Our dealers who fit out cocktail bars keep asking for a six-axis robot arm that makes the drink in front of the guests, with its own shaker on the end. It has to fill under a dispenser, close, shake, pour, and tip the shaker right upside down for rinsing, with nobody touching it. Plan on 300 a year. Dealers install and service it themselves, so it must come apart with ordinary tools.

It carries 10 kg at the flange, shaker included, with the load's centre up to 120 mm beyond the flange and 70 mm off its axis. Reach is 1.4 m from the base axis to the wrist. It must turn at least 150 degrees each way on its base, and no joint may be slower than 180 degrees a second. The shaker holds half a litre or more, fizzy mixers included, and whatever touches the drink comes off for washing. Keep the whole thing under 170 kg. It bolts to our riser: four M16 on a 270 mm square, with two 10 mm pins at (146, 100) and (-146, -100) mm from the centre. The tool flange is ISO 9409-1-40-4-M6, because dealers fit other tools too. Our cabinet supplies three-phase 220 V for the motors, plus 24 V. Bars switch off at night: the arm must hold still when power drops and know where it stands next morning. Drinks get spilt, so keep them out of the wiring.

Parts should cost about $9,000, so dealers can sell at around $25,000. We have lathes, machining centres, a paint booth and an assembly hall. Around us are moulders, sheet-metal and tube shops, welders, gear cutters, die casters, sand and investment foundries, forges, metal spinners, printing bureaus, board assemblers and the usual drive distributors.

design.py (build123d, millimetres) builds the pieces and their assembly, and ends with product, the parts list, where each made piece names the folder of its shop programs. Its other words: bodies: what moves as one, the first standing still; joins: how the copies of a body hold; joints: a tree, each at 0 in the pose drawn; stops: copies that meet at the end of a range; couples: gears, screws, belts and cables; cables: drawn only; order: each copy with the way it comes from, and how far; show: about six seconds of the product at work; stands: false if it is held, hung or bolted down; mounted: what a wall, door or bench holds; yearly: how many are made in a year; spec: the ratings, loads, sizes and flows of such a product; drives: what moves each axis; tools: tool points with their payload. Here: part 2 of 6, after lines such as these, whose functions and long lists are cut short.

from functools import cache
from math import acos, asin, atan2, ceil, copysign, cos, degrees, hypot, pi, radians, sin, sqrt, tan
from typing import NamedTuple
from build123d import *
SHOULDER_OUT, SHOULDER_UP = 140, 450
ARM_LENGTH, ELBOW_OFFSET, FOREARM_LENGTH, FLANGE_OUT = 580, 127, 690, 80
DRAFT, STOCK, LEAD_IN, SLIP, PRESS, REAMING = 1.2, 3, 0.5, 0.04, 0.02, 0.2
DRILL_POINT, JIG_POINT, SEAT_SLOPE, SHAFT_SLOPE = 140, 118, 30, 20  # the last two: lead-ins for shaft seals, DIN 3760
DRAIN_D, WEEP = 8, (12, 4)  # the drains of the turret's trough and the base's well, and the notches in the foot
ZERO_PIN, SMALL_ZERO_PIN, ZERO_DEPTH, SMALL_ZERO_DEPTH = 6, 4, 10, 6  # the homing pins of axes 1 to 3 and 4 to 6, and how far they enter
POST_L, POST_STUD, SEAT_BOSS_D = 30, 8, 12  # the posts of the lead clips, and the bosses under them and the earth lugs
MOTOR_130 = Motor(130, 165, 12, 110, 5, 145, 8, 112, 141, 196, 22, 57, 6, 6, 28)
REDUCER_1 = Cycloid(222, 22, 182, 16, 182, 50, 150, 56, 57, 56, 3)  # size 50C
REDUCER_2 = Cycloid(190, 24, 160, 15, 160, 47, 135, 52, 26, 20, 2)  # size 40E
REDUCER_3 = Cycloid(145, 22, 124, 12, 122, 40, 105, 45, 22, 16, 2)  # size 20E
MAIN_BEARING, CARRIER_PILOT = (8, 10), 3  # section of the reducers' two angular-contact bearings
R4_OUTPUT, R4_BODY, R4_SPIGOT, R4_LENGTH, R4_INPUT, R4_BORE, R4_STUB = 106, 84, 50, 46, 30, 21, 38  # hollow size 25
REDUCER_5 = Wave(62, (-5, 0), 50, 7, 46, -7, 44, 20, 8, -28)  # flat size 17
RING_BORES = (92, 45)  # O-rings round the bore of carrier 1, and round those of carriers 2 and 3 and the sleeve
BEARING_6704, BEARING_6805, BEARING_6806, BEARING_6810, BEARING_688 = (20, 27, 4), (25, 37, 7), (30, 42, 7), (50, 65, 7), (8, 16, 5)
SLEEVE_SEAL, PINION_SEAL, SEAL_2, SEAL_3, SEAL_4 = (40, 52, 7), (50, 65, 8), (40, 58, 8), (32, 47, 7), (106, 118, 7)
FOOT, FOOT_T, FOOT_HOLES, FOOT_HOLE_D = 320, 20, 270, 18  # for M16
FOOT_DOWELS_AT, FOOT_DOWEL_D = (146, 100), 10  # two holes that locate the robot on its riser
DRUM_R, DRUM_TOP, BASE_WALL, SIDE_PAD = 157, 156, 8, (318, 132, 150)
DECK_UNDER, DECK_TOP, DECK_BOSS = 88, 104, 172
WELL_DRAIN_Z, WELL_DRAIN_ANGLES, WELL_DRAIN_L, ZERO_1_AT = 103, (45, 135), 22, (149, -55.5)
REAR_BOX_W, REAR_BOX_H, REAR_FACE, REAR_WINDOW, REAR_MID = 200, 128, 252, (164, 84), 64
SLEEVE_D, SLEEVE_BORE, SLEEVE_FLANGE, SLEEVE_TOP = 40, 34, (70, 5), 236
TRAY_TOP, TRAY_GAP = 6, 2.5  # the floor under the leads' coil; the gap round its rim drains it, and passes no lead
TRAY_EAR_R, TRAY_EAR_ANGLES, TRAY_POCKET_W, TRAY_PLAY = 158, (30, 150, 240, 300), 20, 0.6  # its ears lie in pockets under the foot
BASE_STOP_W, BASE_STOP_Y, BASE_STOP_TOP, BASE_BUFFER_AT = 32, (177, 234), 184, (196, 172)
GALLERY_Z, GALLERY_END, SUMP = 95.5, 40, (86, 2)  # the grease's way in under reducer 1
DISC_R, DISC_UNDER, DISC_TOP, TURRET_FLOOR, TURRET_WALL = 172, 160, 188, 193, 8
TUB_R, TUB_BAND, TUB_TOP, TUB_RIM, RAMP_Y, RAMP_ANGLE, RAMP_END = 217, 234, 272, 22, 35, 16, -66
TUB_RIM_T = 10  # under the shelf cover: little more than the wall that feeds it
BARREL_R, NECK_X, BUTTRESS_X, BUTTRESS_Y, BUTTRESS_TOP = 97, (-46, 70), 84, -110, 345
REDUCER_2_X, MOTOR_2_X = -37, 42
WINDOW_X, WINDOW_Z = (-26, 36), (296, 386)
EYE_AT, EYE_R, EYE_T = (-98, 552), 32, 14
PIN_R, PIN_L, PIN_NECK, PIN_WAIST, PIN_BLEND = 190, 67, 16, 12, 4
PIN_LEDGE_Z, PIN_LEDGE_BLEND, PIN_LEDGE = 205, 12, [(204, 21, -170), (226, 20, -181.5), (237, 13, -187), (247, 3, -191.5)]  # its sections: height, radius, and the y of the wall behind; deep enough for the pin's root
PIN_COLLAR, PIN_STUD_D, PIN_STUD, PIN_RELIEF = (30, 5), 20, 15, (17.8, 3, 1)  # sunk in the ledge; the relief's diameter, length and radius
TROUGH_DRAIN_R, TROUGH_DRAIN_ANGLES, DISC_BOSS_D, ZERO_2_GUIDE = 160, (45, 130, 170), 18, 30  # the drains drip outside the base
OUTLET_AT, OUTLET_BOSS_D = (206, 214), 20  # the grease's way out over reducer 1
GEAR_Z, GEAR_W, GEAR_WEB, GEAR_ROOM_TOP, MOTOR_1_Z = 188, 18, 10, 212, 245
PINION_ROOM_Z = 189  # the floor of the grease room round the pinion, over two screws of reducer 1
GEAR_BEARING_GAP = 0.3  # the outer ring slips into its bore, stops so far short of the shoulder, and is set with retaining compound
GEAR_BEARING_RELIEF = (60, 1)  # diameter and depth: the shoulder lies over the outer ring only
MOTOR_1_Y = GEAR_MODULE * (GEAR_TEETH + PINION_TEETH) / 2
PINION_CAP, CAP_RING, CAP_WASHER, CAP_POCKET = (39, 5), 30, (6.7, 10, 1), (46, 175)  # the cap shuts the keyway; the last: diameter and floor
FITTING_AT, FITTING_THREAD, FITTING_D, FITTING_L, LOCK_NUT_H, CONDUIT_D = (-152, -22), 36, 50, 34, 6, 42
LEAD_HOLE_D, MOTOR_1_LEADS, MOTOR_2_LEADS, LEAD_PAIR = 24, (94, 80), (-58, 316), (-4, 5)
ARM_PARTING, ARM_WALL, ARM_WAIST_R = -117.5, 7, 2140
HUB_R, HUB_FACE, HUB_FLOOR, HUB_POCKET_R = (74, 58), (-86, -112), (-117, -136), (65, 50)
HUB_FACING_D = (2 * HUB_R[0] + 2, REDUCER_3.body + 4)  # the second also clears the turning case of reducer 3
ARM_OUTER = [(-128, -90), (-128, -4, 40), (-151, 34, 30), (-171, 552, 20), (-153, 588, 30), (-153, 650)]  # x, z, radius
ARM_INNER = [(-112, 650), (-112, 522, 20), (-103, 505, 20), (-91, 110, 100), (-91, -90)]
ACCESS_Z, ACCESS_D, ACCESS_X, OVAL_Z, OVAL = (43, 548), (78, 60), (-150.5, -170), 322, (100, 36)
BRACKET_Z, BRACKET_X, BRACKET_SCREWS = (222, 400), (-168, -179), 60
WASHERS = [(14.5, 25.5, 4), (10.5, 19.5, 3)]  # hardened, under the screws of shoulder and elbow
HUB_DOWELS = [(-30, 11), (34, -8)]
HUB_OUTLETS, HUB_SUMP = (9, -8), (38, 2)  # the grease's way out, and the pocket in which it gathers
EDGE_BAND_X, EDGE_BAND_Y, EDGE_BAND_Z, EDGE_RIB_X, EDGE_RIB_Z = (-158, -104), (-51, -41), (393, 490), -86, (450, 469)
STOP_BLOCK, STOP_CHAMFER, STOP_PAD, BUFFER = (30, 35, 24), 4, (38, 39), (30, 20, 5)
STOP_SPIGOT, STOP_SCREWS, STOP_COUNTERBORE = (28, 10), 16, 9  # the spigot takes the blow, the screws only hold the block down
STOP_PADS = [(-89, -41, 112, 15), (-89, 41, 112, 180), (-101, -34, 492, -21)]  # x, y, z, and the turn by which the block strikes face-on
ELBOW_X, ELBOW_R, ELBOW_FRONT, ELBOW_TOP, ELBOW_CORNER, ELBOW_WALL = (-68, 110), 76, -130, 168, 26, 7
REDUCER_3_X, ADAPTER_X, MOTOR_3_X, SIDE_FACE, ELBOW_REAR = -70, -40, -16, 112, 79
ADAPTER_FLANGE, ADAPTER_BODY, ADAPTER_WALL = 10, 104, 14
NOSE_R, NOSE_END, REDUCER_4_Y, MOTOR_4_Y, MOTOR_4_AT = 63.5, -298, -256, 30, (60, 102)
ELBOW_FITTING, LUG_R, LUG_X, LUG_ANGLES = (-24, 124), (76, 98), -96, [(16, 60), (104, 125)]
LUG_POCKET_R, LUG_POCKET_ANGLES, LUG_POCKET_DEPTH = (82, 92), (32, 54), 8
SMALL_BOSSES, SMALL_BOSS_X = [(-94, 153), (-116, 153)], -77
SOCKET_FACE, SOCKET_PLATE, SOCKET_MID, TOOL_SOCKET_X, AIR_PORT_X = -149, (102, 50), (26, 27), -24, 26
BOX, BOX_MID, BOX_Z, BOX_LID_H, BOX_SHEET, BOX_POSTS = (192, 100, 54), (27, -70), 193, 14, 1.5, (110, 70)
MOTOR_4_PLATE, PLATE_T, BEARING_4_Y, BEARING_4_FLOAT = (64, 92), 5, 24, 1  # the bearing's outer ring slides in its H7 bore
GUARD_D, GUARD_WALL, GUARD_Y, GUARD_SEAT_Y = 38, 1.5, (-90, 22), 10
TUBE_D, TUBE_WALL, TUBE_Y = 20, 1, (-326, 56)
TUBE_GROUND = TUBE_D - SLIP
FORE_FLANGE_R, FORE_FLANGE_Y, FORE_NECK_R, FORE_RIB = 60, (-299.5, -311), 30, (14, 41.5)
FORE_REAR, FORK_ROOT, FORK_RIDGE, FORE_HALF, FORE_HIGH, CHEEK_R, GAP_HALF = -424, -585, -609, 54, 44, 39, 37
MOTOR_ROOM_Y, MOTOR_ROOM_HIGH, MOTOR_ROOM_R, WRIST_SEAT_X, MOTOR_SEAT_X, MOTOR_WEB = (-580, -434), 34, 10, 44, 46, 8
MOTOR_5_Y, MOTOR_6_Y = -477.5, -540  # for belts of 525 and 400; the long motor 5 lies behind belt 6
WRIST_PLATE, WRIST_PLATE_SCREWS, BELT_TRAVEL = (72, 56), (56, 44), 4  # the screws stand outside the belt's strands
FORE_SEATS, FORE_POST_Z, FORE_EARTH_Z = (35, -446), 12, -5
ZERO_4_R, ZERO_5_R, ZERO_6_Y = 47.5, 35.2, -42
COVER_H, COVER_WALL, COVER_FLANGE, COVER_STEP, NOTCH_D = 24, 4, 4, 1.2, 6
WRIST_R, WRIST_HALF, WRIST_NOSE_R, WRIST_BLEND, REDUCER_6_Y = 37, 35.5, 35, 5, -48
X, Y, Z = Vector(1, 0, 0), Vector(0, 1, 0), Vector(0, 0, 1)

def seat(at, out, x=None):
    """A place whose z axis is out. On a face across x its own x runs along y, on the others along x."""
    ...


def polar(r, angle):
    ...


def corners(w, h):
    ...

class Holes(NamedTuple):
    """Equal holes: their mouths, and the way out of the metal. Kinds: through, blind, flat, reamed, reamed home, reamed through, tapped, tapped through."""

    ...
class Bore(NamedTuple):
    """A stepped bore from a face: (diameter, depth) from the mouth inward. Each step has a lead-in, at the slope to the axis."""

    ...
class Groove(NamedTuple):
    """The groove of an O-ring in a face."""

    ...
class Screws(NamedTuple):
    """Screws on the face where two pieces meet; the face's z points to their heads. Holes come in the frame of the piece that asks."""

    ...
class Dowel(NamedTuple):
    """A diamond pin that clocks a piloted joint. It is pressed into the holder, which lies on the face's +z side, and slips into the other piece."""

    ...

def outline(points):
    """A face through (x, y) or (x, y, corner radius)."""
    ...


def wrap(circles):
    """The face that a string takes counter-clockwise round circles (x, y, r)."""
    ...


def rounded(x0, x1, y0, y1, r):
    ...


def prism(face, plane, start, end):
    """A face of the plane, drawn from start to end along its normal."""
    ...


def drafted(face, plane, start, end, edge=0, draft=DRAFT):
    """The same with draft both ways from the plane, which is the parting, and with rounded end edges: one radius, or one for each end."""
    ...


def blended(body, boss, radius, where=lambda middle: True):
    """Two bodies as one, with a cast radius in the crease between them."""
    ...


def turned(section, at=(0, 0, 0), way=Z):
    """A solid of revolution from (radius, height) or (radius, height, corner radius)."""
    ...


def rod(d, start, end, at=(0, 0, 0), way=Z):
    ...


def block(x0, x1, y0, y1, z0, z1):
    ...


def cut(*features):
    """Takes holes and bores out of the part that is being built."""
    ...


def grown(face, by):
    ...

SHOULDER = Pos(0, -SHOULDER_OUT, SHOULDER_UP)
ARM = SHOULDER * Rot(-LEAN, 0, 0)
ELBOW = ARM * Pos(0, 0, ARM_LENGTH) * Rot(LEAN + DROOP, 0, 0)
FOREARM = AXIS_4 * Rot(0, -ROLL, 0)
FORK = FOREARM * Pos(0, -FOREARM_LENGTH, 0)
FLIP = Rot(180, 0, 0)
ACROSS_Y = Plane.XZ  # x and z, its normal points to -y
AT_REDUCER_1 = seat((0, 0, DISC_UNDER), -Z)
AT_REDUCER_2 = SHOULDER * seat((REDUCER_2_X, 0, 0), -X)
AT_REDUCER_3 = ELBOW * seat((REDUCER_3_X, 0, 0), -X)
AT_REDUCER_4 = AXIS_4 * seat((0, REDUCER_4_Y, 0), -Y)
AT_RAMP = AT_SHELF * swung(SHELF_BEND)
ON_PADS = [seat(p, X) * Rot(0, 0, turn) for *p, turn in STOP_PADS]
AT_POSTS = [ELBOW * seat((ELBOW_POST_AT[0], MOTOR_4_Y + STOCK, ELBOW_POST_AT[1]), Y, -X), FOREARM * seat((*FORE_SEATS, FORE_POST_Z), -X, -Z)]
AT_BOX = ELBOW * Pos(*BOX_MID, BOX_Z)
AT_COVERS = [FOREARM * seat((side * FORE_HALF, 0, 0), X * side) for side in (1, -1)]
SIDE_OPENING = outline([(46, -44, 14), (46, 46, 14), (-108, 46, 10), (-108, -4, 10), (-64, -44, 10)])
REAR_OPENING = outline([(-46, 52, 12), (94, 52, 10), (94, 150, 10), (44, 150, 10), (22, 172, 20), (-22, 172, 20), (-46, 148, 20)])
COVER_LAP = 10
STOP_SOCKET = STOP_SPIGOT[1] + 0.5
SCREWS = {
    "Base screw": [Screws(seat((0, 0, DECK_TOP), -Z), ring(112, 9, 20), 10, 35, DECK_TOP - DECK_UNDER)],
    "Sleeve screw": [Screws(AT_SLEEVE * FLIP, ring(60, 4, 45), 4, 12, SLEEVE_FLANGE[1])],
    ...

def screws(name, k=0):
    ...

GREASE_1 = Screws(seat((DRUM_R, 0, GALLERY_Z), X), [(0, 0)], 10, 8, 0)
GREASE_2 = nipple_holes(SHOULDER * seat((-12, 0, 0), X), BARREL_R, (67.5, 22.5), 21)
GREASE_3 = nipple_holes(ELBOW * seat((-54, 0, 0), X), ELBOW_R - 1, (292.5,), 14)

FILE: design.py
BOX_FEET = Screws(AT_BOX, corners(*BOX_POSTS), 4, 9.5, BOX_SHEET)
POST_FEET = [Screws(at, [(0, 0)], 4, POST_STUD, 0) for at in AT_POSTS]
PIN_THREAD = Screws(seat((0, -PIN_R, PIN_LEDGE_Z + PIN_COLLAR[1]), -Z), [(0, 0)], PIN_STUD_D, PIN_STUD, 0)

# Those of case 2 and carrier 2 stand in open holes
DOWELS = {
    "carrier 1": Dowel("Large dowel", "Base", screws("Base screw").face, polar(56, 160)),
    "case 1": Dowel("Large dowel", "Turret", AT_REDUCER_1 * FLIP, (102, 0)),
    "case 2": Dowel("Middle dowel", "Turret", AT_REDUCER_2 * FLIP, polar(87.5, 157.5)),
    "carrier 2": Dowel("Large dowel", "Lower arm", screws("Shoulder screw").face, HUB_DOWELS[0]),
    "carrier 3": Dowel("Large dowel", "Lower arm", screws("Elbow screw").face, HUB_DOWELS[1]),
    "case 3": Dowel("Middle dowel", "Elbow housing", AT_REDUCER_3 * FLIP, (68, 0)),
    "output 4": Dowel("Middle dowel", "Forearm", screws("Forearm screw").face, (0, -47.5)),
    "output 5": Dowel("Small dowel", "Wrist body", screws("Wrist screw").face, polar(13.5, 22.5)),
    "output 6": Dowel("Small dowel", "Tool flange", screws("Flange screw").face, (17, 0)),
    "back plate": Dowel("Small dowel", "Tool adapter", screws("Back plate screw").face * FLIP, (10, 0)),
}

# Homing: at each axis's zero (arm upright, forearm level, wrist straight) one ground pin slides through a reamed guide in one link into a reamed hole in the next.
# The pins of axes 2 and 3 pass their reducers' flanges between two screws. That of axis 4 goes in at a plug and is guided by the reducer's output, that of axis 5 under the belt cover.
# The guide of axis 6 is in a setting plate, which takes the tool's place on the flange's recess and dowel.
ZERO_1 = Screws(Pos(0, 0, DISC_UNDER), [ZERO_1_AT], ZERO_PIN, 0, DISC_TOP - DISC_UNDER + 1)
ZERO_2 = Screws(AT_REDUCER_2, [polar(87.5, 270)], ZERO_PIN, 0, REDUCER_2.flange_t)
ZERO_3 = Screws(AT_REDUCER_3, [polar(67.5, 90)], ZERO_PIN, 0, REDUCER_3.flange_t)
ZERO_4 = Screws(AT_REDUCER_4, screws("Zero plug").points, SMALL_ZERO_PIN, 0, R4_LENGTH)
ZERO_5 = Screws(FORK * seat((WRIST_HALF, -ZERO_5_R, 0), X), [(0, 0)], SMALL_ZERO_PIN, 0, FORE_HALF - WRIST_HALF)
UPRIGHT_ARM, ZERO_3_SEAT = ELBOW * Pos(0, 0, -ARM_LENGTH), REDUCER_3_X - HUB_FACE[1] - 1
ZERO_HOLES = {
    "1 guide": ZERO_1.holes(Location(), 0, ZERO_PIN, ZERO_1.grip, "reamed through", -1),
    "1 hole": ZERO_1.holes(Location(), SIDE_PAD[2] - DISC_UNDER, ZERO_PIN, ZERO_DEPTH, "reamed"),
    "2 way in": ZERO_2.holes(Location(), REDUCER_2_X - MOTOR_2_X - STOCK, ZERO_PIN + 2, MOTOR_2_X + STOCK - REDUCER_2_X - ZERO_2_GUIDE, "blind", -1),
    "2 guide": ZERO_2.holes(Location(), 0, ZERO_PIN, ZERO_2_GUIDE, "reamed through"),
    "2 hole": ZERO_2.holes(SHOULDER, REDUCER_2_X - ARM_INNER[-1][0], ZERO_PIN, ZERO_DEPTH, "reamed", -1),
    "3 seat": ZERO_3.holes(UPRIGHT_ARM, ZERO_3_SEAT - 8, ZERO_PIN + 4, 8, "flat", -1),
    "3 guide": ZERO_3.holes(UPRIGHT_ARM, ZERO_3_SEAT, ZERO_PIN, REDUCER_3_X - ACCESS_X[1] - ZERO_3_SEAT, "reamed through", -1),
    "3 hole": ZERO_3.holes(ELBOW, 0, ZERO_PIN, ZERO_DEPTH, "reamed"),
    "4 plug": screws("Zero plug").holes(FOREARM, -screws("Forearm screw").grip, 6, screws("Forearm screw").grip, "tapped through", -1),
    "4 guide": ZERO_4.holes(AT_REDUCER_4, R4_LENGTH, SMALL_ZERO_PIN, R4_LENGTH, "reamed through"),
    "4 hole": ZERO_4.holes(ELBOW, 0, SMALL_ZERO_PIN, SMALL_ZERO_DEPTH, "reamed"),
    "5 guide": ZERO_5.holes(FOREARM, ZERO_5.grip, SMALL_ZERO_PIN, ZERO_5.grip, "reamed through"),
    "5 hole": ZERO_5.holes(FORK, 0, SMALL_ZERO_PIN, SMALL_ZERO_DEPTH, "reamed"),
    "6 hole": Holes([(0, ZERO_6_Y, -WRIST_NOSE_R)], -Z, SMALL_ZERO_PIN, 5, "reamed home"),
}


def zero_holes(*keys):
    return [ZERO_HOLES[key] for key in keys]


# ================================================================ castings: the outer body with its stock, the cored room, then the machining
STOP_ROOT = Plane.XY.offset(REAR_BOX_H - 4)


@cache
def base_body():
    with BuildPart() as body:
        under = Plane.XY.offset(-STOCK)
        add(drafted(rounded(-FOOT / 2, FOOT / 2, -FOOT / 2, FOOT / 2, 25), under, 0, FOOT_T + STOCK + 2, 3))
        add(drafted(outline([(x, y, 8) for x, y in corners(*SIDE_PAD[:2])]), under, 0, SIDE_PAD[2] + STOCK, 5))
        add(drafted(rounded(-REAR_BOX_W / 2, REAR_BOX_W / 2, 60, REAR_FACE + 5, 4), under, 0, REAR_BOX_H + STOCK, 3))
        add(turned([(0, -STOCK), (DRUM_R + 1, -STOCK), (DRUM_R - 2.5, DRUM_TOP, 3), (0, DRUM_TOP)]))
        half, (front, rear) = BASE_STOP_W / 2, BASE_STOP_Y
        add(drafted(rounded(-half - 8, half + 8, DRUM_R - 12, rear + 6, 6), STOP_ROOT, 0, 14, 3))
        add(drafted(rounded(-half + 4, half - 4, DRUM_R - 12, front + 10, 4), STOP_ROOT, 0, DRUM_TOP - REAR_BOX_H + 2, 3))
        add(drafted(rounded(-half, half, front, rear, 5), STOP_ROOT, 0, BASE_STOP_TOP - STOP_ROOT.origin.Z, 3))  # it meets the stop pin's thick neck
    return body.part


@cache
def base_room():
    inner, boss = DRUM_R - BASE_WALL, DECK_BOSS / 2
    with BuildPart() as room:
        add(turned([(0, -STOCK), (inner, -STOCK), (inner - 2, DECK_UNDER + 2, 8), (boss - 10, DECK_UNDER + 2), (boss - 15, DECK_UNDER - STOCK), (0, DECK_UNDER - STOCK)]))
        add(turned([(0, DRUM_TOP), (0, DECK_TOP + STOCK), (boss, DECK_TOP + STOCK), (boss + 7, DECK_TOP - 4), (inner - 2, DECK_TOP - 4, 8), (inner - 3, DRUM_TOP)]))
        add(rod(SLEEVE_D - 2 * STOCK, 0, DRUM_TOP))
        half, high = REAR_WINDOW[0] / 2, REAR_WINDOW[1] / 2
        with BuildPart() as tunnel:
            add(prism(rounded(-half, half, REAR_MID - high, REAR_MID + high, 10), ACROSS_Y, -REAR_FACE - 6, -100))
            add(block(-half - 7, half + 7, 100, REAR_FACE - 14, -STOCK, REAR_BOX_H - BASE_WALL))
            add(rod(2 * DRUM_R - 3, DECK_UNDER - 2, DRUM_TOP), mode=Mode.SUBTRACT)
        add(rod(18, boss - 20, DRUM_R, (0, 0, GALLERY_Z), X), mode=Mode.SUBTRACT)
    return room.part


FOOT_SEATS = Holes([(x, y, FOOT_T + 2) for x, y in corners(FOOT_HOLES, FOOT_HOLES)], Z, 32, 2, "flat")
FOOT_BOLTS = Holes([(x, y, 0) for x, y in corners(FOOT_HOLES, FOOT_HOLES)], -Z, FOOT_HOLE_D, FOOT_T)
FOOT_DOWELS = Holes([(side * FOOT_DOWELS_AT[0], side * FOOT_DOWELS_AT[1], 0) for side in (1, -1)], -Z, FOOT_DOWEL_D, FOOT_T + 2, "reamed through")
# The deck is shut over the wiring. The well round reducer 1 drains outward through the drum, and notches in the foot let out what condenses under it.
WELL_DRAINS = [Holes([(*polar(DRUM_R, a), WELL_DRAIN_Z)], Vector(polar(1, a)), DRAIN_D, WELL_DRAIN_L, "blind", JIG_POINT) for a in WELL_DRAIN_ANGLES]
WEEPS = [((0, REAR_FACE), Y), ((FOOT / 2, 0), X), ((-FOOT / 2, 0), -X)]  # their mouths, and the way out
TRAY_POCKETS = [[polar(r, a) for r in (DRUM_R - BASE_WALL - TRAY_POCKET_W, TRAY_EAR_R)] for a in TRAY_EAR_ANGLES]  # from inside the drum to a screw
DECK_SEAT = Bore((0, 0, DECK_TOP + STOCK), Z, [(REDUCER_1.carrier, STOCK), (SUMP[0], STOCK + SUMP[1]), (SLEEVE_D, DECK_TOP - DECK_UNDER + STOCK)])
DECK_SPOT = Bore((0, 0, DECK_UNDER - STOCK), -Z, [(150, STOCK)], 0)
DECK_GROOVES = [Groove((0, 0, DECK_TOP), Z, RING_BORES[0]), Groove((0, 0, DECK_UNDER), -Z, RING_BORES[1])]
GALLERY = Holes([(DRUM_R, 0, GALLERY_Z)], X, GREASE_1.tapped().drill, DRUM_R - GALLERY_END, "blind", JIG_POINT)
GALLERY_MOUTH = Holes([(GALLERY_END, 0, DECK_TOP - SUMP[1])], Z, 5, DECK_TOP - SUMP[1] - GALLERY_Z, "blind", JIG_POINT)


def make_base():
    with BuildPart() as base:
        add(base_body())
        add(base_room(), mode=Mode.SUBTRACT)
        split(bisect_by=Plane.XY)
        split(bisect_by=ACROSS_Y.offset(-REAR_FACE))
        cut(DECK_SEAT, DECK_SPOT, FOOT_SEATS, *WELL_DRAINS)
        add([seat(mouth, Z, out) * block(-2 * BASE_WALL, 1, -WEEP[0] / 2, WEEP[0] / 2, 0, WEEP[1]) for mouth, out in WEEPS], mode=Mode.SUBTRACT)
        add([prism(wrap([(*p, TRAY_POCKET_W / 2) for p in ends]), Plane.XY, 0, TRAY_TOP) for ends in TRAY_POCKETS], mode=Mode.SUBTRACT)
        cut(FOOT_BOLTS, screws("Base screw").clear(), screws("Sleeve screw").tapped(), screws("Earth screw").tapped(), screws("Base plate screw").tapped(through=14), *DECK_GROOVES)
        cut(GALLERY, FOOT_DOWELS, DOWELS["carrier 1"].tight(), ZERO_HOLES["1 hole"])
        cut(GALLERY_MOUTH, GREASE_1.tapped(), screws("Harness screw").tapped(), screws("Tray screw, thread lock").tapped())
    return base.part


def above_shelf(lower=0):
    """All that lies over the face on which the shelf cover rests."""
    knee = (AT_RAMP * Pos(0, RAMP_Y, 0)).position
    y = knee.Y + (TUB_TOP - knee.Z) / tan(radians(RAMP_ANGLE))
    side = [(y, TUB_TOP - lower), (y - 160, TUB_TOP - lower - 160 * tan(radians(RAMP_ANGLE))), (y - 160, 400), (300, 400), (300, TUB_TOP - lower)]
    return prism(outline(side), Plane.YZ, -300, 300)


def tub(wall):
    """The cable trough round the back and right of the turret, or with a wall its inside."""
    with BuildPart() as body:
        floor = [(0, TURRET_FLOOR), (DISC_R - 12, TURRET_FLOOR)] if wall else [(0, DISC_TOP - 8), (DISC_R - 12, DISC_TOP - 8)]
        add(turned([*floor, (TUB_R - wall, TUB_BAND + wall / 2, 8), (TUB_R - wall, 300), (0, 300)]))
        side = outline([(RAMP_END + 1.5 * wall, 320), (RAMP_END + 1.5 * wall, 224 + wall / 2, 4), (30, 160 + 1.2 * wall), (300, 160), (300, 320)])
        add(drafted(side, Plane.YZ, -TUB_R - 5, TUB_R + 5), mode=Mode.INTERSECT)
        add(prism(outline([(BUTTRESS_X - 30 - 1.3 * wall, -76), (TUB_R + 20 - 1.3 * wall, 146), (300, 146), (300, -76)]), Plane.XY, 100, 400), mode=Mode.SUBTRACT)
        add(above_shelf(TUB_RIM_T if wall else 0), mode=Mode.SUBTRACT)
    return body.part


def pin_ledge():
    """The nose that carries the stop pin; its flanks and top flow into the neck's wall."""
    with BuildPart() as ledge:
        for z, r, wall in PIN_LEDGE:
            with BuildSketch(Plane.XY.offset(z)) as section:
                with Locations((0, -PIN_R)):
                    Circle(r)
                with Locations((0, wall)):
                    Rectangle(2 * (r + PIN_LEDGE_BLEND + 2), r + 4, align=(Align.CENTER, Align.MIN))
                fillet([v for v in section.vertices() if abs(v.X) < r + 1 and abs(v.Y - wall) < 0.01], PIN_LEDGE_BLEND)
        loft()
        add(turned([(0, PIN_LEDGE_Z - 0.5), (60, PIN_LEDGE_Z + 1.5), (60, 260), (0, 260)], (0, -PIN_R, 0)), mode=Mode.INTERSECT)
    return ledge.part


@cache
def turret_body():
    y, z, left = -SHOULDER_OUT, SHOULDER_UP, MOTOR_2_X + STOCK
    with BuildPart() as eye:
        add(drafted(wrap([(*EYE_AT, EYE_R), (-176, 528, 12), (-76, 505, 10)]), Plane.YZ, -EYE_T / 2, EYE_T / 2, 3))
        for side in (1, -1):
            add(turned([(0, 0), (15, 0), (15.2, EYE_T / 2 - 2), (17, EYE_T / 2), (0, EYE_T / 2)], (0, *EYE_AT), X * side), mode=Mode.SUBTRACT)
    neck = wrap([(y, z, BARREL_R), (-122, 298, 87), (-144, 186, 16), (-20, 186, 16), (-20, 290, 16)])
    buttress = outline([(-140, 172), (16, 172), (16, 290, 10), (-8, 379, 9), (-48, 382.5, 9), (-60, BUTTRESS_TOP, 10), (BUTTRESS_Y, BUTTRESS_TOP, 10), (BUTTRESS_Y, 226, 30), (-140, 206, 12)])
    disc = turned([(0, DISC_UNDER - STOCK), (DISC_R, DISC_UNDER - STOCK), (DISC_R, DISC_TOP - 1, 7), (0, DISC_TOP + 12)])
    column = blended(drafted(neck, Plane.YZ, *NECK_X, 8), drafted(buttress, Plane.YZ, -BUTTRESS_X, BUTTRESS_X, 6), 4, lambda p: abs(p.X) > 40 and p.Z > 175 and p.Y < -100)
    with BuildPart() as body:
        add([blended(blended(column, disc, 4), eye.part, 6), pin_ledge()])
        add(prism(outline([(left, 434), (NECK_X[1] + 6, 402), (NECK_X[1] + 6, 600), (left, 600)]), ACROSS_Y, -50, 300), mode=Mode.SUBTRACT)
        fillet([e for e in body.edges() if abs(e.center().X - left) < 0.01 and e.center().Z > 440], 6)
        add(drafted(rounded(y - 71, y + 150, z - 69, z + 20, 12), Plane.YZ.offset(NECK_X[1] + 1), left - NECK_X[1] - 1, 0), mode=Mode.SUBTRACT)
        add(prism(outline([(REDUCER_2_X - STOCK, 404), (REDUCER_2_X - STOCK, 600), (-60, 600), (-60, 402)]), ACROSS_Y, -50, 300), mode=Mode.SUBTRACT)
        add(tub(0))
        r = OUTLET_BOSS_D / 2
        add(turned([(0, -30), (r, -30), (r, -0.3), (0, 0)], (0, *OUTLET_AT), Y))
    return body.part


MOTOR_1_NOTCH = 69
SHELF_OPENING = [
    (-104, RAMP_END + 22), (-104, 52), (-MOTOR_1_NOTCH, 52), (-MOTOR_1_NOTCH, MOTOR_1_Y - MOTOR_1_NOTCH), (MOTOR_1_NOTCH, MOTOR_1_Y - MOTOR_1_NOTCH), (MOTOR_1_NOTCH, 52),
    (132, 52), (TUB_R, 155), (TUB_R, TUB_R), (-TUB_R, TUB_R), (-TUB_R, RAMP_END + 22),
]


@cache
def turret_room():
    """The inside of neck, buttress and trough, round the gear housing that stands in it."""
    y, z, wall = -SHOULDER_OUT, SHOULDER_UP, TURRET_WALL
    with BuildPart() as room:
        add(prism(outline([(-221, 392), (-199, 290, 40), (-152, TURRET_FLOOR + 4, 6), (-60, TURRET_FLOOR + 4), (-60, 392)]), Plane.YZ, NECK_X[0] + wall, NECK_X[1] - wall))
        add(rod(2 * BARREL_R - 6, -60, 80, (0, y, z), X), mode=Mode.SUBTRACT)
        add(rod(2 * (BARREL_R + wall), -60, REDUCER_2_X + wall - 1, (0, y, z), X), mode=Mode.SUBTRACT)
        add(block(MOTOR_2_X - wall, 80, -240, 0, z - 79, 500), mode=Mode.SUBTRACT)
        inside = [(BUTTRESS_Y + wall + 1, TURRET_FLOOR), (7, TURRET_FLOOR), (7, 288, 6), (-19, 371, 6), (-39, 371, 6), (-54, BUTTRESS_TOP - wall - 1), (BUTTRESS_Y + wall + 1, BUTTRESS_TOP - wall - 1, 6)]
        add(prism(outline(inside), Plane.YZ, wall - BUTTRESS_X, BUTTRESS_X - wall))
        add(tub(wall))
        add(prism(outline(SHELF_OPENING), Plane.XY, 234, TUB_TOP + 1) & rod(2 * (TUB_R - TUB_RIM), 200, 300))
        add(prism(rounded(*WINDOW_X, *WINDOW_Z, 5), ACROSS_Y, 196, 250))
        add(rod(LEAD_HOLE_D, 60, BUTTRESS_X + 1, (0, *MOTOR_2_LEADS), X))
        add(turned([(0, 170), (84, 170), (84, GEAR_ROOM_TOP + wall, 8), (44, GEAR_ROOM_TOP + wall), (36, SLEEVE_TOP - 2), (0, SLEEVE_TOP - 2)]), mode=Mode.SUBTRACT)
        add(prism(rounded(-67, 67, MOTOR_1_Y - 67, MOTOR_1_Y + 67, 14), Plane.XY, 170, MOTOR_1_Z + STOCK), mode=Mode.SUBTRACT)
        add(prism(wrap([(0, z, OUTLET_BOSS_D / 2 - 1) for z in (TURRET_FLOOR - 2, OUTLET_AT[1])]), ACROSS_Y, -OUTLET_AT[0], -MOTOR_1_Y), mode=Mode.SUBTRACT)
    return room.part


TROUGH_DRAINS_AT = [polar(TROUGH_DRAIN_R, a) for a in TROUGH_DRAIN_ANGLES]


@cache
def gear_room():
    """The grease room of the first axis, and the relief under the disc."""
    under = DISC_UNDER - STOCK
    with BuildPart() as room:
        add(turned([(0, under), (88, under), (88, 177), (76, 177), (76, GEAR_ROOM_TOP, 6), (22, GEAR_ROOM_TOP), (22, SLEEVE_TOP), (0, SLEEVE_TOP)]))
        add(prism(rounded(-58, 58, 44, MOTOR_1_Y + 58, 40), Plane.XY, PINION_ROOM_Z, MOTOR_1_Z - 18))
        add(rod(58, GEAR_Z - 6, MOTOR_1_Z + STOCK, (0, MOTOR_1_Y, 0)))
        add(rod(*CAP_POCKET, GEAR_Z, (0, MOTOR_1_Y, 0)))
        add(turned([(122, under), (DISC_R - 9, under), (DISC_R - 9, 176, 6), (122, 180, 6)]))
        add([rod(DISC_BOSS_D, under, DISC_TOP, (*p, 0)) for p in (*TROUGH_DRAINS_AT, ZERO_1_AT)], mode=Mode.SUBTRACT)
    return room.part


@cache
def barrel_room():
    at, face = (0, -SHOULDER_OUT, SHOULDER_UP), REDUCER_2_X - STOCK
    return turned([(0, face), (77, face), (77, 12, 6), (62, 12), (56, 24), (25, 24), (25, MOTOR_2_X + STOCK), (0, MOTOR_2_X + STOCK)], at, X)


TURRET_BORE_1 = Bore((0, 0, DISC_UNDER), -Z, [(REDUCER_1.spigot, 20)], 1)
TURRET_BEARING = Bore((0, 0, GEAR_ROOM_TOP), -Z, [(BEARING_6810[1] + SLIP, BEARING_6810[2] + GEAR_BEARING_GAP)], slope=SEAT_SLOPE)
TURRET_RELIEF = Bore((0, 0, GEAR_ROOM_TOP + TURRET_BEARING.steps[0][1]), -Z, [GEAR_BEARING_RELIEF], 0)
TURRET_SEAL = Bore((0, 0, TURRET_RELIEF.at[2] + GEAR_BEARING_RELIEF[1]), -Z, [(SLEEVE_SEAL[1], 1 + SLEEVE_SEAL[2])], slope=SEAT_SLOPE)
MOTOR_1_BORE = Bore((0, MOTOR_1_Y, MOTOR_1_Z), Z, [(MOTOR_130.pilot, 6), (PINION_SEAL[1], 7 + PINION_SEAL[2])], slope=SEAT_SLOPE)
TURRET_RECESS_2 = Bore((NECK_X[0] - 1, -SHOULDER_OUT, SHOULDER_UP), -X, [(2 * BARREL_R + 2, REDUCER_2_X - NECK_X[0] + 1)], 0)
TURRET_BORE_2 = Bore((REDUCER_2_X, -SHOULDER_OUT, SHOULDER_UP), -X, [(REDUCER_2.spigot, REDUCER_2.spigot_h + 2)], 1)
MOTOR_2_BORE = Bore((MOTOR_2_X, -SHOULDER_OUT, SHOULDER_UP), X, [(MOTOR_130.pilot, 6), (SEAL_2[1], 7 + SEAL_2[2])], slope=SEAT_SLOPE)
MOTOR_2_POCKET = rounded(-SHOULDER_OUT - 67, -SHOULDER_OUT + 67, SHOULDER_UP - 67, SHOULDER_UP + 67, 12)
PIN_SEAT = Bore((0, -PIN_R, PIN_LEDGE_Z - 1), -Z, [(PIN_COLLAR[0], PIN_COLLAR[1] + 1)], 1.5)
TROUGH_DRAINS = Holes([(*p, DISC_UNDER) for p in TROUGH_DRAINS_AT], -Z, DRAIN_D, TURRET_FLOOR + 5 - DISC_UNDER)
MOTOR_1_POCKET = rounded(-68, 68, MOTOR_1_Y - 68, MOTOR_1_Y + 68, 14)
OUTLET_1 = [screws("Grease plug", 2).holes(Location(), 0, 5, OUTLET_AT[0] - MOTOR_1_Y - 57, "through"), screws("Grease plug", 2).tapped()]


def make_turret():
    with BuildPart() as turret:
        add(turret_body())
        add([turret_room(), gear_room(), barrel_room()], mode=Mode.SUBTRACT)
        split(bisect_by=Plane.XY.offset(DISC_UNDER))
        add(prism(MOTOR_1_POCKET, Plane.XY, MOTOR_1_Z, MOTOR_1_Z + STOCK + 1), mode=Mode.SUBTRACT)
        add(prism(MOTOR_2_POCKET, Plane.YZ, MOTOR_2_X, MOTOR_2_X + STOCK + 1), mode=Mode.SUBTRACT)
        cut(TURRET_BORE_1, TURRET_BEARING, TURRET_SEAL, MOTOR_1_BORE, TURRET_RECESS_2, MOTOR_2_BORE, PIN_SEAT, TROUGH_DRAINS)
        cut(TURRET_BORE_2, TURRET_RELIEF)
        cut(screws("Reducer 1 screw").tapped(), screws("Reducer 2 screw").tapped(), PIN_THREAD.tapped(), *(s.tapped() for s in SCREWS["Large motor screw"]))
        cut(*(s.tapped(through=13) for s in SCREWS["Shelf screw"]), *(s.tapped(through=s.length) for s in GREASE_2), OUTLET_1[0])
        cut(OUTLET_1[1], DOWELS["case 1"].tight(), DOWELS["case 2"].tight(), *zero_holes("1 guide", "2 way in"))
        cut(ZERO_HOLES["2 guide"])
    return turret.part


def arm_plan(inset=0):
    """Both hubs, joined by two hollow arcs."""
    a, b = ARM_WAIST_R + HUB_R[0], ARM_WAIST_R + HUB_R[1]
    z = (a * a - b * b + ARM_LENGTH**2) / (2 * ARM_LENGTH)
    y, r0, r1 = sqrt(a * a - z * z), HUB_R[0] - inset, HUB_R[1] - inset
    low, high = (y * r0 / a, z * r0 / a), (y * r1 / b, ARM_LENGTH + (z - ARM_LENGTH) * r1 / b)
    with BuildSketch() as plan:
        with BuildLine():
            ThreePointArc((-low[0], low[1]), (0, -r0), low)
            ThreePointArc((-high[0], high[1]), (0, ARM_LENGTH + r1), high)
            for s in (1, -1):
                ThreePointArc((s * low[0], low[1]), (s * (y - ARM_WAIST_R - inset), z), (s * high[0], high[1]))
        make_face()
    return plan.sketch.face()


def crescent(k):
    """The pocket round the outer three screws of a hub, as cast."""
    with BuildSketch() as mouth:
        with Locations((0, k * ARM_LENGTH)):
            Circle(HUB_POCKET_R[k] + 0.5)
        with Locations((0, ACCESS_Z[k])):
            Circle(ACCESS_D[k] / 2 + ARM_WALL - 0.9, mode=Mode.SUBTRACT)
        fillet([v for v in mouth.vertices() if sum(v in e.vertices() for e in mouth.edges()) == 2 and abs(v.X) < HUB_POCKET_R[k]], 4)
    return drafted(mouth.sketch.face(), Plane.YZ.offset(-180), 0, 178 + HUB_FLOOR[k], 2, 1.4)

@cache
def arm_body():
    parting = Plane.YZ.offset(ARM_PARTING)
    with BuildPart() as body:
        add(drafted(arm_plan(), parting, -60, 40))
        add(prism(outline(ARM_OUTER + ARM_INNER), ACROSS_Y, -100, 100), mode=Mode.INTERSECT)
        rim = [e for e in body.edges() if abs(e.tangent_at(0.5).X) < 0.9 and abs(e.center().X - ARM_PARTING) > 1 and all(abs(v.X - ARM_PARTING) > 1 for v in e.vertices()) and abs((e @ 0).Y + (e @ 1).Y) + abs(e.center().Y) + (e.geom_type != GeomType.LINE) > 0.1]
        fillet([e for e in rim if e.center().X < ARM_PARTING], 6)
        fillet([e for e in rim if e.center().X > ARM_PARTING], 4)
        for k in (0, 1):
            nose, top = ACCESS_D[k] / 2 + ARM_WALL - 1.3, -ACCESS_X[k]
            add(turned([(0, -ARM_PARTING), (nose + 1.5, -ARM_PARTING), (nose, top, 4), (0, top)], (0, 0, ACCESS_Z[k]), -X))
            add(crescent(k), mode=Mode.SUBTRACT)
            r, face = HUB_R[k] - 0.8, HUB_FACE[k] + STOCK
            add(turned([(0, face - 13), (r + 0.25, face - 13), (r, face), (0, face)], (0, 0, k * ARM_LENGTH), X))
            r, floor = HUB_SUMP[0] / 2, HUB_FACE[k] - CARRIER_PILOT - HUB_SUMP[1]
            add(turned([(0, floor), (r - 1, floor, 2), (r, face), (0, face)], (0, 0, k * ARM_LENGTH), X), mode=Mode.SUBTRACT)
        for x, z in zip(BRACKET_X, BRACKET_Z):
            for y in (BRACKET_SCREWS / 2, -BRACKET_SCREWS / 2):
                add(turned([(0, 150), (10, 150), (9, STOCK - x), (0, STOCK - x)], (0, y, z), -X))
        for pad in ON_PADS:
            rise = pad.position.X - ARM_PARTING
            add(drafted(outline([(x, y, 6) for x, y in corners(*STOP_PAD)]), Plane(pad).offset(-rise), 0, rise + STOCK))
        add(drafted(rounded(*EDGE_BAND_Y, *EDGE_BAND_Z, 4), parting, *(x - ARM_PARTING for x in EDGE_BAND_X), (2, 0)))
        with BuildPart() as rib:
            start, (knee, end) = EDGE_BAND_Z[0], EDGE_RIB_Z
            add(drafted(rounded(*EDGE_BAND_Y, start, end, 4), parting, 0, EDGE_RIB_X - ARM_PARTING))
            add(prism(outline([(EDGE_BAND_X[1] + 2, start - 1), (EDGE_RIB_X + 1, knee), (EDGE_RIB_X + 1, start - 1)]), ACROSS_Y, 0, 100), mode=Mode.SUBTRACT)
    return body.part


@cache
def arm_room():
    with BuildPart() as room:
        add(prism(arm_plan(ARM_WALL + 1), Plane.YZ, -200, -80))
        inside = [(-144, 66, 10), (-163, 522, 10), (-122, 522, 8), (-110, 490, 20), (-100, 130, 20), (HUB_FLOOR[0] - 2, 90, 20), (HUB_FLOOR[0] - 2, 66, 6)]
        add(prism(outline(inside), ACROSS_Y, -100, 100), mode=Mode.INTERSECT)
        for k in (0, 1):
            add(rod(ACCESS_D[k], 2 - HUB_FLOOR[k], 190, (0, 0, ACCESS_Z[k]), -X))
        long, wide = OVAL
        add(prism(wrap([(0, OVAL_Z + side * (long - wide) / 2, wide / 2) for side in (1, -1)]), Plane.YZ, -190, -140))
        for x, z in zip(BRACKET_X, BRACKET_Z):
            for y in (BRACKET_SCREWS / 2, -BRACKET_SCREWS / 2):
                add(rod(18, -x - 19, -x, (0, y, z), -X), mode=Mode.SUBTRACT)
        for pad in ON_PADS:
            add(pad * turned([(0, 0), (22, 0), (18, -34, 6), (0, -34)]), mode=Mode.SUBTRACT)
    return room.part


ARM_PILOTS = [Bore((HUB_FACE[k], 0, k * ARM_LENGTH), X, [(r.carrier, CARRIER_PILOT)]) for k, r in enumerate((REDUCER_2, REDUCER_3))]
ARM_GROOVES = [Groove((HUB_FACE[k] - CARRIER_PILOT, 0, k * ARM_LENGTH), X, RING_BORES[1]) for k in (0, 1)]
ARM_FACES = [Bore((HUB_FACE[k] + STOCK + 1, 0, k * ARM_LENGTH), X, [(HUB_FACING_D[k], STOCK + 1)], 0) for k in (0, 1)]
STOP_SOCKETS = [Bore((x, y, z), X, [(STOP_SPIGOT[0], STOP_SOCKET)]) for x, y, z, _ in STOP_PADS]
STOP_HOLES = [s.tapped(ARM) for s in SCREWS["Stop screw"]]
ARM_SCREWS = [screws("Shoulder screw"), screws("Elbow screw")]
ARM_SPOTS = [s.holes(ARM, s.grip + 5, washer[1] + 1, 5, "flat") for s, washer in zip(ARM_SCREWS, WASHERS)]
ARM_DOWELS = [DOWELS[f"carrier {k + 2}"].tight(ARM, s.grip + 3) for k, s in enumerate(ARM_SCREWS)]
ARM_OUTLETS = [screws("Grease plug", k + 3).tapped(ARM, s.grip + 2) for k, s in enumerate(ARM_SCREWS)]


def make_lower_arm():
    with BuildPart() as arm:
        add(arm_body())
        add(arm_room(), mode=Mode.SUBTRACT)
        cut(*ARM_FACES)
        for pad in ON_PADS:
            add(prism(outline(corners(STOP_PAD[0] + 1, STOP_PAD[1] + 1)), Plane(pad), 0, STOCK + 1), mode=Mode.SUBTRACT)
        for x, z in zip(BRACKET_X, BRACKET_Z):
            add(block(x - STOCK - 1, x, -45, 45, z - 12, z + 12), mode=Mode.SUBTRACT)
        cut(*ARM_PILOTS, *ARM_SPOTS, *STOP_SOCKETS, ZERO_HOLES["3 seat"])
        cut(*ARM_DOWELS, *ARM_OUTLETS, *zero_holes("2 hole", "3 guide"))
        cut(*(s.clear(ARM, -1) for s in ARM_SCREWS), *(s.tapped(ARM) for s in SCREWS["Bracket screw"]), *STOP_HOLES, *ARM_GROOVES)
    return arm.part


def elbow_side(wall=0):
    r = ELBOW_CORNER
    return wrap([(0, 0, ELBOW_R - wall), *((y, z, r - wall) for y, z in ((ELBOW_R - r, ELBOW_TOP - r), (ELBOW_FRONT + r, ELBOW_TOP - r), (ELBOW_FRONT + r, -2), (-74, -36)))])


def elbow_shoulder(wall=0):
    """What is left off the box's left shoulder, which rolls over into the barrel of axis 4."""
    return block(-90, 0, -200, 100, ELBOW_OFFSET, 220) - rod(2 * (0.5 - ELBOW_X[0] - wall), -200, 100, (0, 0, ELBOW_OFFSET), Y)


LUG_SKEW = degrees(asin((STOP_BLOCK[0] / 2 + BUFFER[2]) / LUG_R[0]) - asin((STOP_BLOCK[0] / 2 + BUFFER[2]) / LUG_R[1])) / 2


def sector(r0, r1, a0, a1, skew=0):
    """Part of a ring about axis 3; angles rise from the forearm's direction. The skew lays a lug's ends flat on the stop's buffers."""
    with BuildSketch() as sketch:
        with BuildLine():
            arcs = [ThreePointArc(*(polar(r, 180 - a) for a in (a0 - more, (a0 + a1) / 2, a1 + more))) for r, more in ((r0, -skew), (r1, skew))]
            for end in (0, 1):
                Line(arcs[0] @ end, arcs[1] @ end)
        make_face()
        fillet(sketch.vertices(), 4)
    return sketch.sketch.face()


@cache
def elbow_body():
    axis_4, face = (0, 0, ELBOW_OFFSET), STOCK - REDUCER_3_X
    with BuildPart() as body:
        nose = [(0, ELBOW_R - 3), (NOSE_R + 1, ELBOW_R - 3, 5), (NOSE_R + 1, ELBOW_FRONT - 30, 300), (NOSE_R - 0.5, NOSE_END - STOCK), (0, NOSE_END - STOCK - 1.5)]
        add(blended(drafted(elbow_side(), Plane.YZ, *ELBOW_X, (18, 6)), turned(nose, axis_4, Y), 16))
        add(elbow_shoulder(), mode=Mode.SUBTRACT)
        add(turned([(0, 55), (ELBOW_R - 1.6, 55), (ELBOW_R - 2, face), (0, face)], way=-X))
        add(turned([(0, 45), (26.5, 45), (25.5, face), (0, face)], (0, *ELBOW_FITTING), -X))
        for a0, a1 in LUG_ANGLES:
            loft([Plane.YZ.offset(ELBOW_X[0] + 2) * sector(*LUG_R, a0, a1, LUG_SKEW), Plane.YZ.offset(LUG_X) * sector(LUG_R[0] + 0.7, LUG_R[1] - 0.7, a0 + 0.5, a1 - 0.5, LUG_SKEW)], ruled=True)
        (r0, r1), (a0, a1) = LUG_POCKET_R, LUG_POCKET_ANGLES
        loft([Plane.YZ.offset(LUG_X) * sector(r0, r1, a0, a1), Plane.YZ.offset(LUG_X + LUG_POCKET_DEPTH) * sector(r0 + 0.7, r1 - 0.7, a0 + 0.5, a1 - 0.5)], ruled=True, mode=Mode.SUBTRACT)
        for y, z in SMALL_BOSSES:
            add(turned([(0, 52), (7.6, 52), (7, -SMALL_BOSS_X, 1), (0, -SMALL_BOSS_X)], (0, y, z), -X))
        add(prism(grown(SIDE_OPENING, COVER_LAP), Plane.YZ, ELBOW_X[1] - 4, SIDE_FACE + STOCK))
        add(prism(grown(REAR_OPENING, COVER_LAP), ACROSS_Y, -ELBOW_REAR - STOCK, ELBOW_CORNER - ELBOW_R))
        x, z = SOCKET_MID
        add(prism(rounded(x - SOCKET_PLATE[0] / 2 - 4, x + SOCKET_PLATE[0] / 2 + 4, z - SOCKET_PLATE[1] / 2 - 3, z + 52, 6), ACROSS_Y, -ELBOW_FRONT - 6, -SOCKET_FACE))
        for y in (BOX_MID[1] + side * BOX_POSTS[1] / 2 for side in (1, -1)):
            rib = outline([(y - 9, 150), (y + 9, 150), (y + 9, BOX_Z + STOCK + 1), (y - 9, BOX_Z + STOCK + 1)])
            add(drafted(rib, Plane.YZ, BOX_MID[0] - BOX_POSTS[0] / 2 - 9, BOX_MID[0] + BOX_POSTS[0] / 2 + 9))
    return body.part


def spot_face(fixing, frame):
    """What the mill takes off a boss, so that a lug or post stands on bare metal."""
    return fixing.holes(frame, STOCK, SEAT_BOSS_D + 4, STOCK, "flat")


ELBOW_SPOTS = [spot_face(screws("Earth screw", k), ELBOW) for k in (1, 2)]


@cache
def elbow_room():
    axis_4, wall, (mx, mz) = (0, 0, ELBOW_OFFSET), ELBOW_WALL, MOTOR_4_AT
    with BuildPart() as room:
        add(drafted(elbow_side(wall + 2), Plane.YZ, ELBOW_X[0] + wall + 1, ELBOW_X[1] - wall - 1, (11, 4), 0))
        add(elbow_shoulder(wall + 1), mode=Mode.SUBTRACT)
        add(turned([(0, ELBOW_R - 9), (NOSE_R - wall, ELBOW_R - 9), (NOSE_R - wall, REDUCER_4_Y + 16, 6), (0, REDUCER_4_Y + 16)], axis_4, Y))
        add(rod(2 * ELBOW_R - 4, -80, ADAPTER_X + ADAPTER_WALL, way=X), mode=Mode.SUBTRACT)
        with BuildPart(mode=Mode.SUBTRACT) as bulkhead:
            add([block(-70, 110, MOTOR_4_Y - 10, MOTOR_4_Y + STOCK, 48, 200), rod(GUARD_D + 12, GUARD_SEAT_Y, MOTOR_4_Y, axis_4, Y)])
            add([rod(SEAT_BOSS_D, -2 * STOCK, 0, spot.at[0], Y) for spot in ELBOW_SPOTS])
            for window in (rounded(mx - 32, mx + 32, mz - 32, mz + 32, 6), rounded(mx - 13, mx + 13, mz - 41, mz, 4), rounded(-80, 14, 30, 87, 8)):
                add(prism(window, ACROSS_Y, -40, -10), mode=Mode.SUBTRACT)
            add(rod(GUARD_D - 4, 0, 40, axis_4, Y), mode=Mode.SUBTRACT)
        add(prism(SIDE_OPENING, Plane.YZ, ELBOW_X[1] - 12, SIDE_FACE + STOCK))
        add(prism(REAR_OPENING, ACROSS_Y, -ELBOW_REAR - STOCK, -60))
        x, z = SOCKET_MID
        add(prism(rounded(x - 38, x + 38, z - 17, z + 14, 6), ACROSS_Y, 110, -SOCKET_FACE))
        throat, mouth = R4_SPIGOT / 2 - STOCK, R4_OUTPUT / 2 + 2
        add(turned([(0, REDUCER_4_Y + 20), (throat, REDUCER_4_Y + 20), (throat, REDUCER_4_Y - STOCK), (mouth, REDUCER_4_Y - STOCK, 3), (mouth, NOSE_END - 6), (0, NOSE_END - 6)], axis_4, Y))
        wide, narrow = REDUCER_3.spigot / 2 - STOCK, ADAPTER_BODY / 2 - STOCK
        add(turned([(0, REDUCER_3_X - STOCK), (wide, REDUCER_3_X - STOCK), (wide, ADAPTER_X - STOCK), (narrow, ADAPTER_X - STOCK), (narrow, -20), (0, -20)], way=X))
        add(rod(28, REDUCER_3_X - STOCK, -50, (0, *ELBOW_FITTING), X))
    return room.part


ELBOW_FACES = [Bore((REDUCER_3_X - STOCK - 1, *at), -X, [(d, STOCK + 1)], 0) for at, d in (((0, 0), 2 * ELBOW_R - 2), (ELBOW_FITTING, 56))]
ELBOW_BORE_3 = Bore((REDUCER_3_X, 0, 0), -X, [(REDUCER_3.spigot, ADAPTER_X - REDUCER_3_X)], 1)
ADAPTER_BORE = Bore((ADAPTER_X, 0, 0), -X, [(ADAPTER_BODY, ADAPTER_WALL + 0.5)], 1)
NOSE_SEAL = Bore((0, NOSE_END, ELBOW_OFFSET), -Y, [(SEAL_4[1], SEAL_4[2])], slope=SEAT_SLOPE)
NOSE_FLOOR = Bore((0, REDUCER_4_Y - STOCK, ELBOW_OFFSET), -Y, [(R4_OUTPUT - 6, STOCK), (R4_SPIGOT, 16 + STOCK)], 1)
ELBOW_BEARING = Bore((0, MOTOR_4_Y + STOCK, ELBOW_OFFSET), Y, [(BEARING_6806[1], MOTOR_4_Y + STOCK - BEARING_4_Y + BEARING_4_FLOAT), (GUARD_D + 0.1, MOTOR_4_Y + STOCK - GUARD_SEAT_Y + 0.5)])
ELBOW_GLAND = Holes([(REDUCER_3_X, *ELBOW_FITTING)], -X, FITTING_THREAD, 18, "tapped through")
BOSS_HOLES = Holes([(SMALL_BOSS_X, y, z) for y, z in SMALL_BOSSES], -X, 6, 8, "tapped")
ACCESS_HOLES = [s.holes(ELBOW, 1, 8, 11, "tapped through") for s in SCREWS["Access plug"]]
BULKHEAD_HOLES = [s.tapped(ELBOW, 11 + STOCK) for s in [*SCREWS["Connector screw"], *SCREWS["Earth screw"][1:3], POST_FEET[0]]]
MOTOR_4_POCKET = rounded(MOTOR_4_AT[0] - 33, MOTOR_4_AT[0] + 33, MOTOR_4_AT[1] - 47, MOTOR_4_AT[1] + 47, 10)


def make_elbow_housing():
    with BuildPart() as elbow:
        add(elbow_body())
        add(elbow_room(), mode=Mode.SUBTRACT)
        split(bisect_by=Plane.YZ.offset(SIDE_FACE), keep=Keep.BOTTOM)
        split(bisect_by=ACROSS_Y.offset(-NOSE_END), keep=Keep.BOTTOM)
        split(bisect_by=ACROSS_Y.offset(-ELBOW_REAR))
        split(bisect_by=Plane.XY.offset(BOX_Z), keep=Keep.BOTTOM)
        cut(*ELBOW_FACES, *ELBOW_SPOTS)
        add(prism(MOTOR_4_POCKET, ACROSS_Y, -MOTOR_4_Y - STOCK - 1, -MOTOR_4_Y), mode=Mode.SUBTRACT)
        cut(ELBOW_BORE_3, NOSE_SEAL, NOSE_FLOOR, ELBOW_BEARING, ELBOW_GLAND, BOSS_HOLES, *ACCESS_HOLES)
        cut(ADAPTER_BORE, *BULKHEAD_HOLES, DOWELS["case 3"].tight(ELBOW), *zero_holes("3 hole", "4 hole"))
        cut(screws("Reducer 3 screw").tapped(ELBOW), screws("Adapter screw").tapped(ELBOW), screws("Reducer 4 screw").tapped(ELBOW, 16), screws("Motor plate screw").tapped(ELBOW, 10))
        cut(*(s.tapped(ELBOW) for s in [*SCREWS["Elbow cover screw"], BOX_FEET]), *(s.tapped(ELBOW, s.length) for s in GREASE_3))
    return elbow.part


def forearm_side(inset=0):
    """The outline that forearm and belt covers share, in y and z."""
    r, z = 24, FORE_HIGH - 24
    circles = [(FORE_REAR - r - 1, -z, r), (FORE_REAR - 34, 0, 34), (FORE_REAR - r - 1, z, r), (-545, z, r), (-FOREARM_LENGTH, 0, CHEEK_R), (-545, -z, r)]
    return wrap([(y, z, r - inset) for y, z, r in circles])


@cache
def forearm_body():
    half, front = FORE_HALF + STOCK, -FOREARM_LENGTH - CHEEK_R - 10
    with BuildPart() as fork:
        plan = [(-half, FORE_REAR + 10), (-half, front), (-GAP_HALF, front), (-GAP_HALF, FORK_ROOT, 8), (GAP_HALF, FORK_ROOT, 8), (GAP_HALF, front), (half, front), (half, FORE_REAR + 10)]
        add(drafted(outline(plan), Plane.XY, -50, 50))
        add(prism(forearm_side(), Plane.YZ, -70, 70), mode=Mode.INTERSECT)
    with BuildPart() as ribs:
        add(drafted(rounded(-FORE_RIB[0] / 2 - 1, FORE_RIB[0] / 2 + 1, -428, -305, 2), Plane.XY, -45, 45))
        edge = [(-305, FORE_RIB[1] - 1), (-330, FORE_RIB[1] - 1), (-420, FORE_NECK_R - 3)]
        add(prism(outline(edge + [(y, -z) for y, z in edge[::-1]]), Plane.YZ, -20, 20), mode=Mode.INTERSECT)
    with BuildPart() as body:
        rear, face = FORE_FLANGE_Y
        neck = [(FORE_FLANGE_R, face - 2), (FORE_NECK_R, face - 3.5, 8), (FORE_NECK_R, FORE_REAR - 16), (0, FORE_REAR - 16)]
        add(blended(fork.part, turned([(0, rear + STOCK + 1), (FORE_FLANGE_R, rear + STOCK - 0.5), *neck], way=Y), 8))
        add(ribs.part)
        ridge = [(FORK_ROOT + 2, FORE_HIGH - 2), (FORK_RIDGE, 0, 12), (FORK_ROOT + 2, 2 - FORE_HIGH)]
        add(prism(outline(ridge), Plane.YZ, -GAP_HALF - 3, GAP_HALF + 3))
        add(drafted(rounded(-38, 38, -536, -452, 6), Plane.XY.offset(FORE_HIGH - 1), 0, 2, draft=30))
    return body.part


FORE_SEAT_SCREWS = [POST_FEET[1], screws("Earth screw", 3)]
FORE_SPOTS = [spot_face(s, FOREARM) for s in FORE_SEAT_SCREWS]
FORE_SEAT_HOLES = [s.holes(FOREARM, FORE_SEATS[0] - MOTOR_SEAT_X, s.d, MOTOR_SEAT_X - FORE_SEATS[0], "tapped through", -1) for s in FORE_SEAT_SCREWS]


@cache
def forearm_room():
    high, (front, rear) = MOTOR_ROOM_HIGH, MOTOR_ROOM_Y
    with BuildPart() as room:
        add(prism(rounded(front, rear, -high, high, MOTOR_ROOM_R), Plane.YZ, -FORE_HALF - 5, FORE_HALF + 5))
        add(prism(outline([(front + 8, high - 3), (front - 1, high - 3, 6), (FORK_RIDGE + 9, 0, 6), (front - 1, 3 - high, 6), (front + 8, 3 - high)]), Plane.YZ, 3 - GAP_HALF, GAP_HALF - 3))
        for side, y, reach in ((1, MOTOR_5_Y, (-36, 50)), (-1, MOTOR_6_Y, (-45, 36))):
            x0, x1 = sorted((side * (MOTOR_SEAT_X - MOTOR_WEB), side * (MOTOR_SEAT_X + STOCK)))
            with BuildPart(mode=Mode.SUBTRACT) as web:
                add(block(x0, x1, y + reach[0], y + reach[1], -high - 1, high + 1))
                add(prism(rounded(y - 23, y + 23, -22, 29.5, 3), Plane.YZ, x0, x1), mode=Mode.SUBTRACT)
        add([rod(SEAT_BOSS_D, -3 * STOCK, 0, spot.at[0], spot.out) for spot in FORE_SPOTS], mode=Mode.SUBTRACT)
        bore, throat = FORE_NECK_R - 6, TUBE_D / 2 - 1.5
        add(turned([(0, -290), (throat, -290), (throat, TUBE_Y[0] - 4), (bore, TUBE_Y[0] - 16, 6), (bore, rear + 10), (high - 3, rear), (high - 3, rear - 4), (0, rear - 4)], way=Y))
        for side in (1, -1):
            add(rod(REDUCER_5.front - 2 * STOCK, GAP_HALF - 1, FORE_HALF + 5, (0, -FOREARM_LENGTH, 0), X * side))
    return room.part


FLANGE_SEAT_W = 5
CHEEK_BORES = [Bore((side * FORE_HALF, -FOREARM_LENGTH, 0), X * side, [(REDUCER_5.flange + 1, FORE_HALF - WRIST_SEAT_X), (REDUCER_5.front, FORE_HALF - GAP_HALF + 1)]) for side in (1, -1)]
FOREARM_PILOT = Bore((0, FORE_FLANGE_Y[0], 0), Y, [(R4_OUTPUT, FORE_FLANGE_Y[0] - REDUCER_4_Y + R4_LENGTH), (TUBE_GROUND - 1.5 * PRESS, FORE_FLANGE_Y[0] - TUBE_Y[0])])
WRIST_POCKETS = [outline([(y + u, v, 6) for u, v in corners(WRIST_PLATE[0] + BELT_TRAVEL + 1, WRIST_PLATE[1] + 2)]) for y in (MOTOR_5_Y, MOTOR_6_Y)]


def make_forearm():
    rear, face = FORE_FLANGE_Y
    with BuildPart() as forearm:
        add(forearm_body())
        add(forearm_room(), mode=Mode.SUBTRACT)
        add([block(FORE_HALF, 70, -750, -400, -60, 60), block(-70, -FORE_HALF, -750, -400, -60, 60), block(-70, 70, rear, -280, -70, 70)], mode=Mode.SUBTRACT)
        add(turned([(FORE_RIB[1], face), (70, face), (70, face - FLANGE_SEAT_W), (FORE_RIB[1], face - FLANGE_SEAT_W)], way=Y), mode=Mode.SUBTRACT)
        for side, pocket in zip((1, -1), WRIST_POCKETS):
            add(prism(pocket, Plane.YZ, side * MOTOR_SEAT_X, side * (MOTOR_SEAT_X + STOCK + 1)), mode=Mode.SUBTRACT)
        cut(FOREARM_PILOT, *CHEEK_BORES, *FORE_SPOTS)
        cut(*FORE_SEAT_HOLES, DOWELS["output 4"].tight(FOREARM), *zero_holes("4 plug", "5 guide"))
        cut(screws("Forearm screw").clear(FOREARM, -1), screws("Clip screw").tapped(FOREARM, 12), *(s.tapped(FOREARM) for s in SCREWS["Cover screw"]))
        cut(*(s.tapped(FOREARM, 8) for s in SCREWS["Cheek screw"] + SCREWS["Motor plate screw"][1:]))
    return forearm.part


@cache
def cover_body():
    """A belt cover lies on z = 0; its x and y are the forearm's y and z."""
    with BuildPart() as body:
        add(drafted(forearm_side(COVER_STEP), Plane.XY.offset(-STOCK), 0, COVER_H + STOCK, draft=1.5))
        chamfer(body.faces().sort_by(Axis.Z)[-1].edges(), 8)
        fillet(body.faces().sort_by(Axis.Z)[-1].edges(), 5)
        add(drafted(wrap([(-FOREARM_LENGTH, 0, 23), (-612, 0, 25)]), Plane.XY.offset(COVER_H), -1, 0, draft=60), mode=Mode.SUBTRACT)
        add(drafted(forearm_side(), Plane.XY.offset(-STOCK), 0, COVER_FLANGE + STOCK, draft=1.5))
    return body.part


@cache
def cover_room():
    with BuildPart() as room:
        add(drafted(forearm_side(COVER_STEP + COVER_WALL + 0.5), Plane.XY.offset(-STOCK), 0, COVER_H - COVER_WALL + STOCK, draft=2))
        chamfer(room.faces().sort_by(Axis.Z)[-1].edges(), 6)
        for y, z in screws("Cover screw").points:
            add(turned([(0, -STOCK), (6.6, -STOCK), (7.6, COVER_H), (0, COVER_H)], (y, z, 0)), mode=Mode.SUBTRACT)
    return room.part


def notch_path(y, z):
    """From a cover screw straight out through the rim."""
    way = Vector(y + FOREARM_LENGTH, z).normalized() if y < -FOREARM_LENGTH else Vector(0, z).normalized()
    return (y, z), (y + 10 * way.X, z + 10 * way.Y)


def make_belt_cover():
    with BuildPart() as cover:
        add(cover_body())
        add(cover_room(), mode=Mode.SUBTRACT)
        split(bisect_by=Plane.XY)
        add([prism(wrap([(*p, NOTCH_D / 2) for p in notch_path(*at)]), Plane.XY, COVER_FLANGE, COVER_H + 1) for at in screws("Cover screw").points], mode=Mode.SUBTRACT)
        cut(screws("Cover screw").clear(AT_COVERS[0]))
    return cover.part


WRIST_OUTPUT_X = WRIST_SEAT_X - REDUCER_5.reach
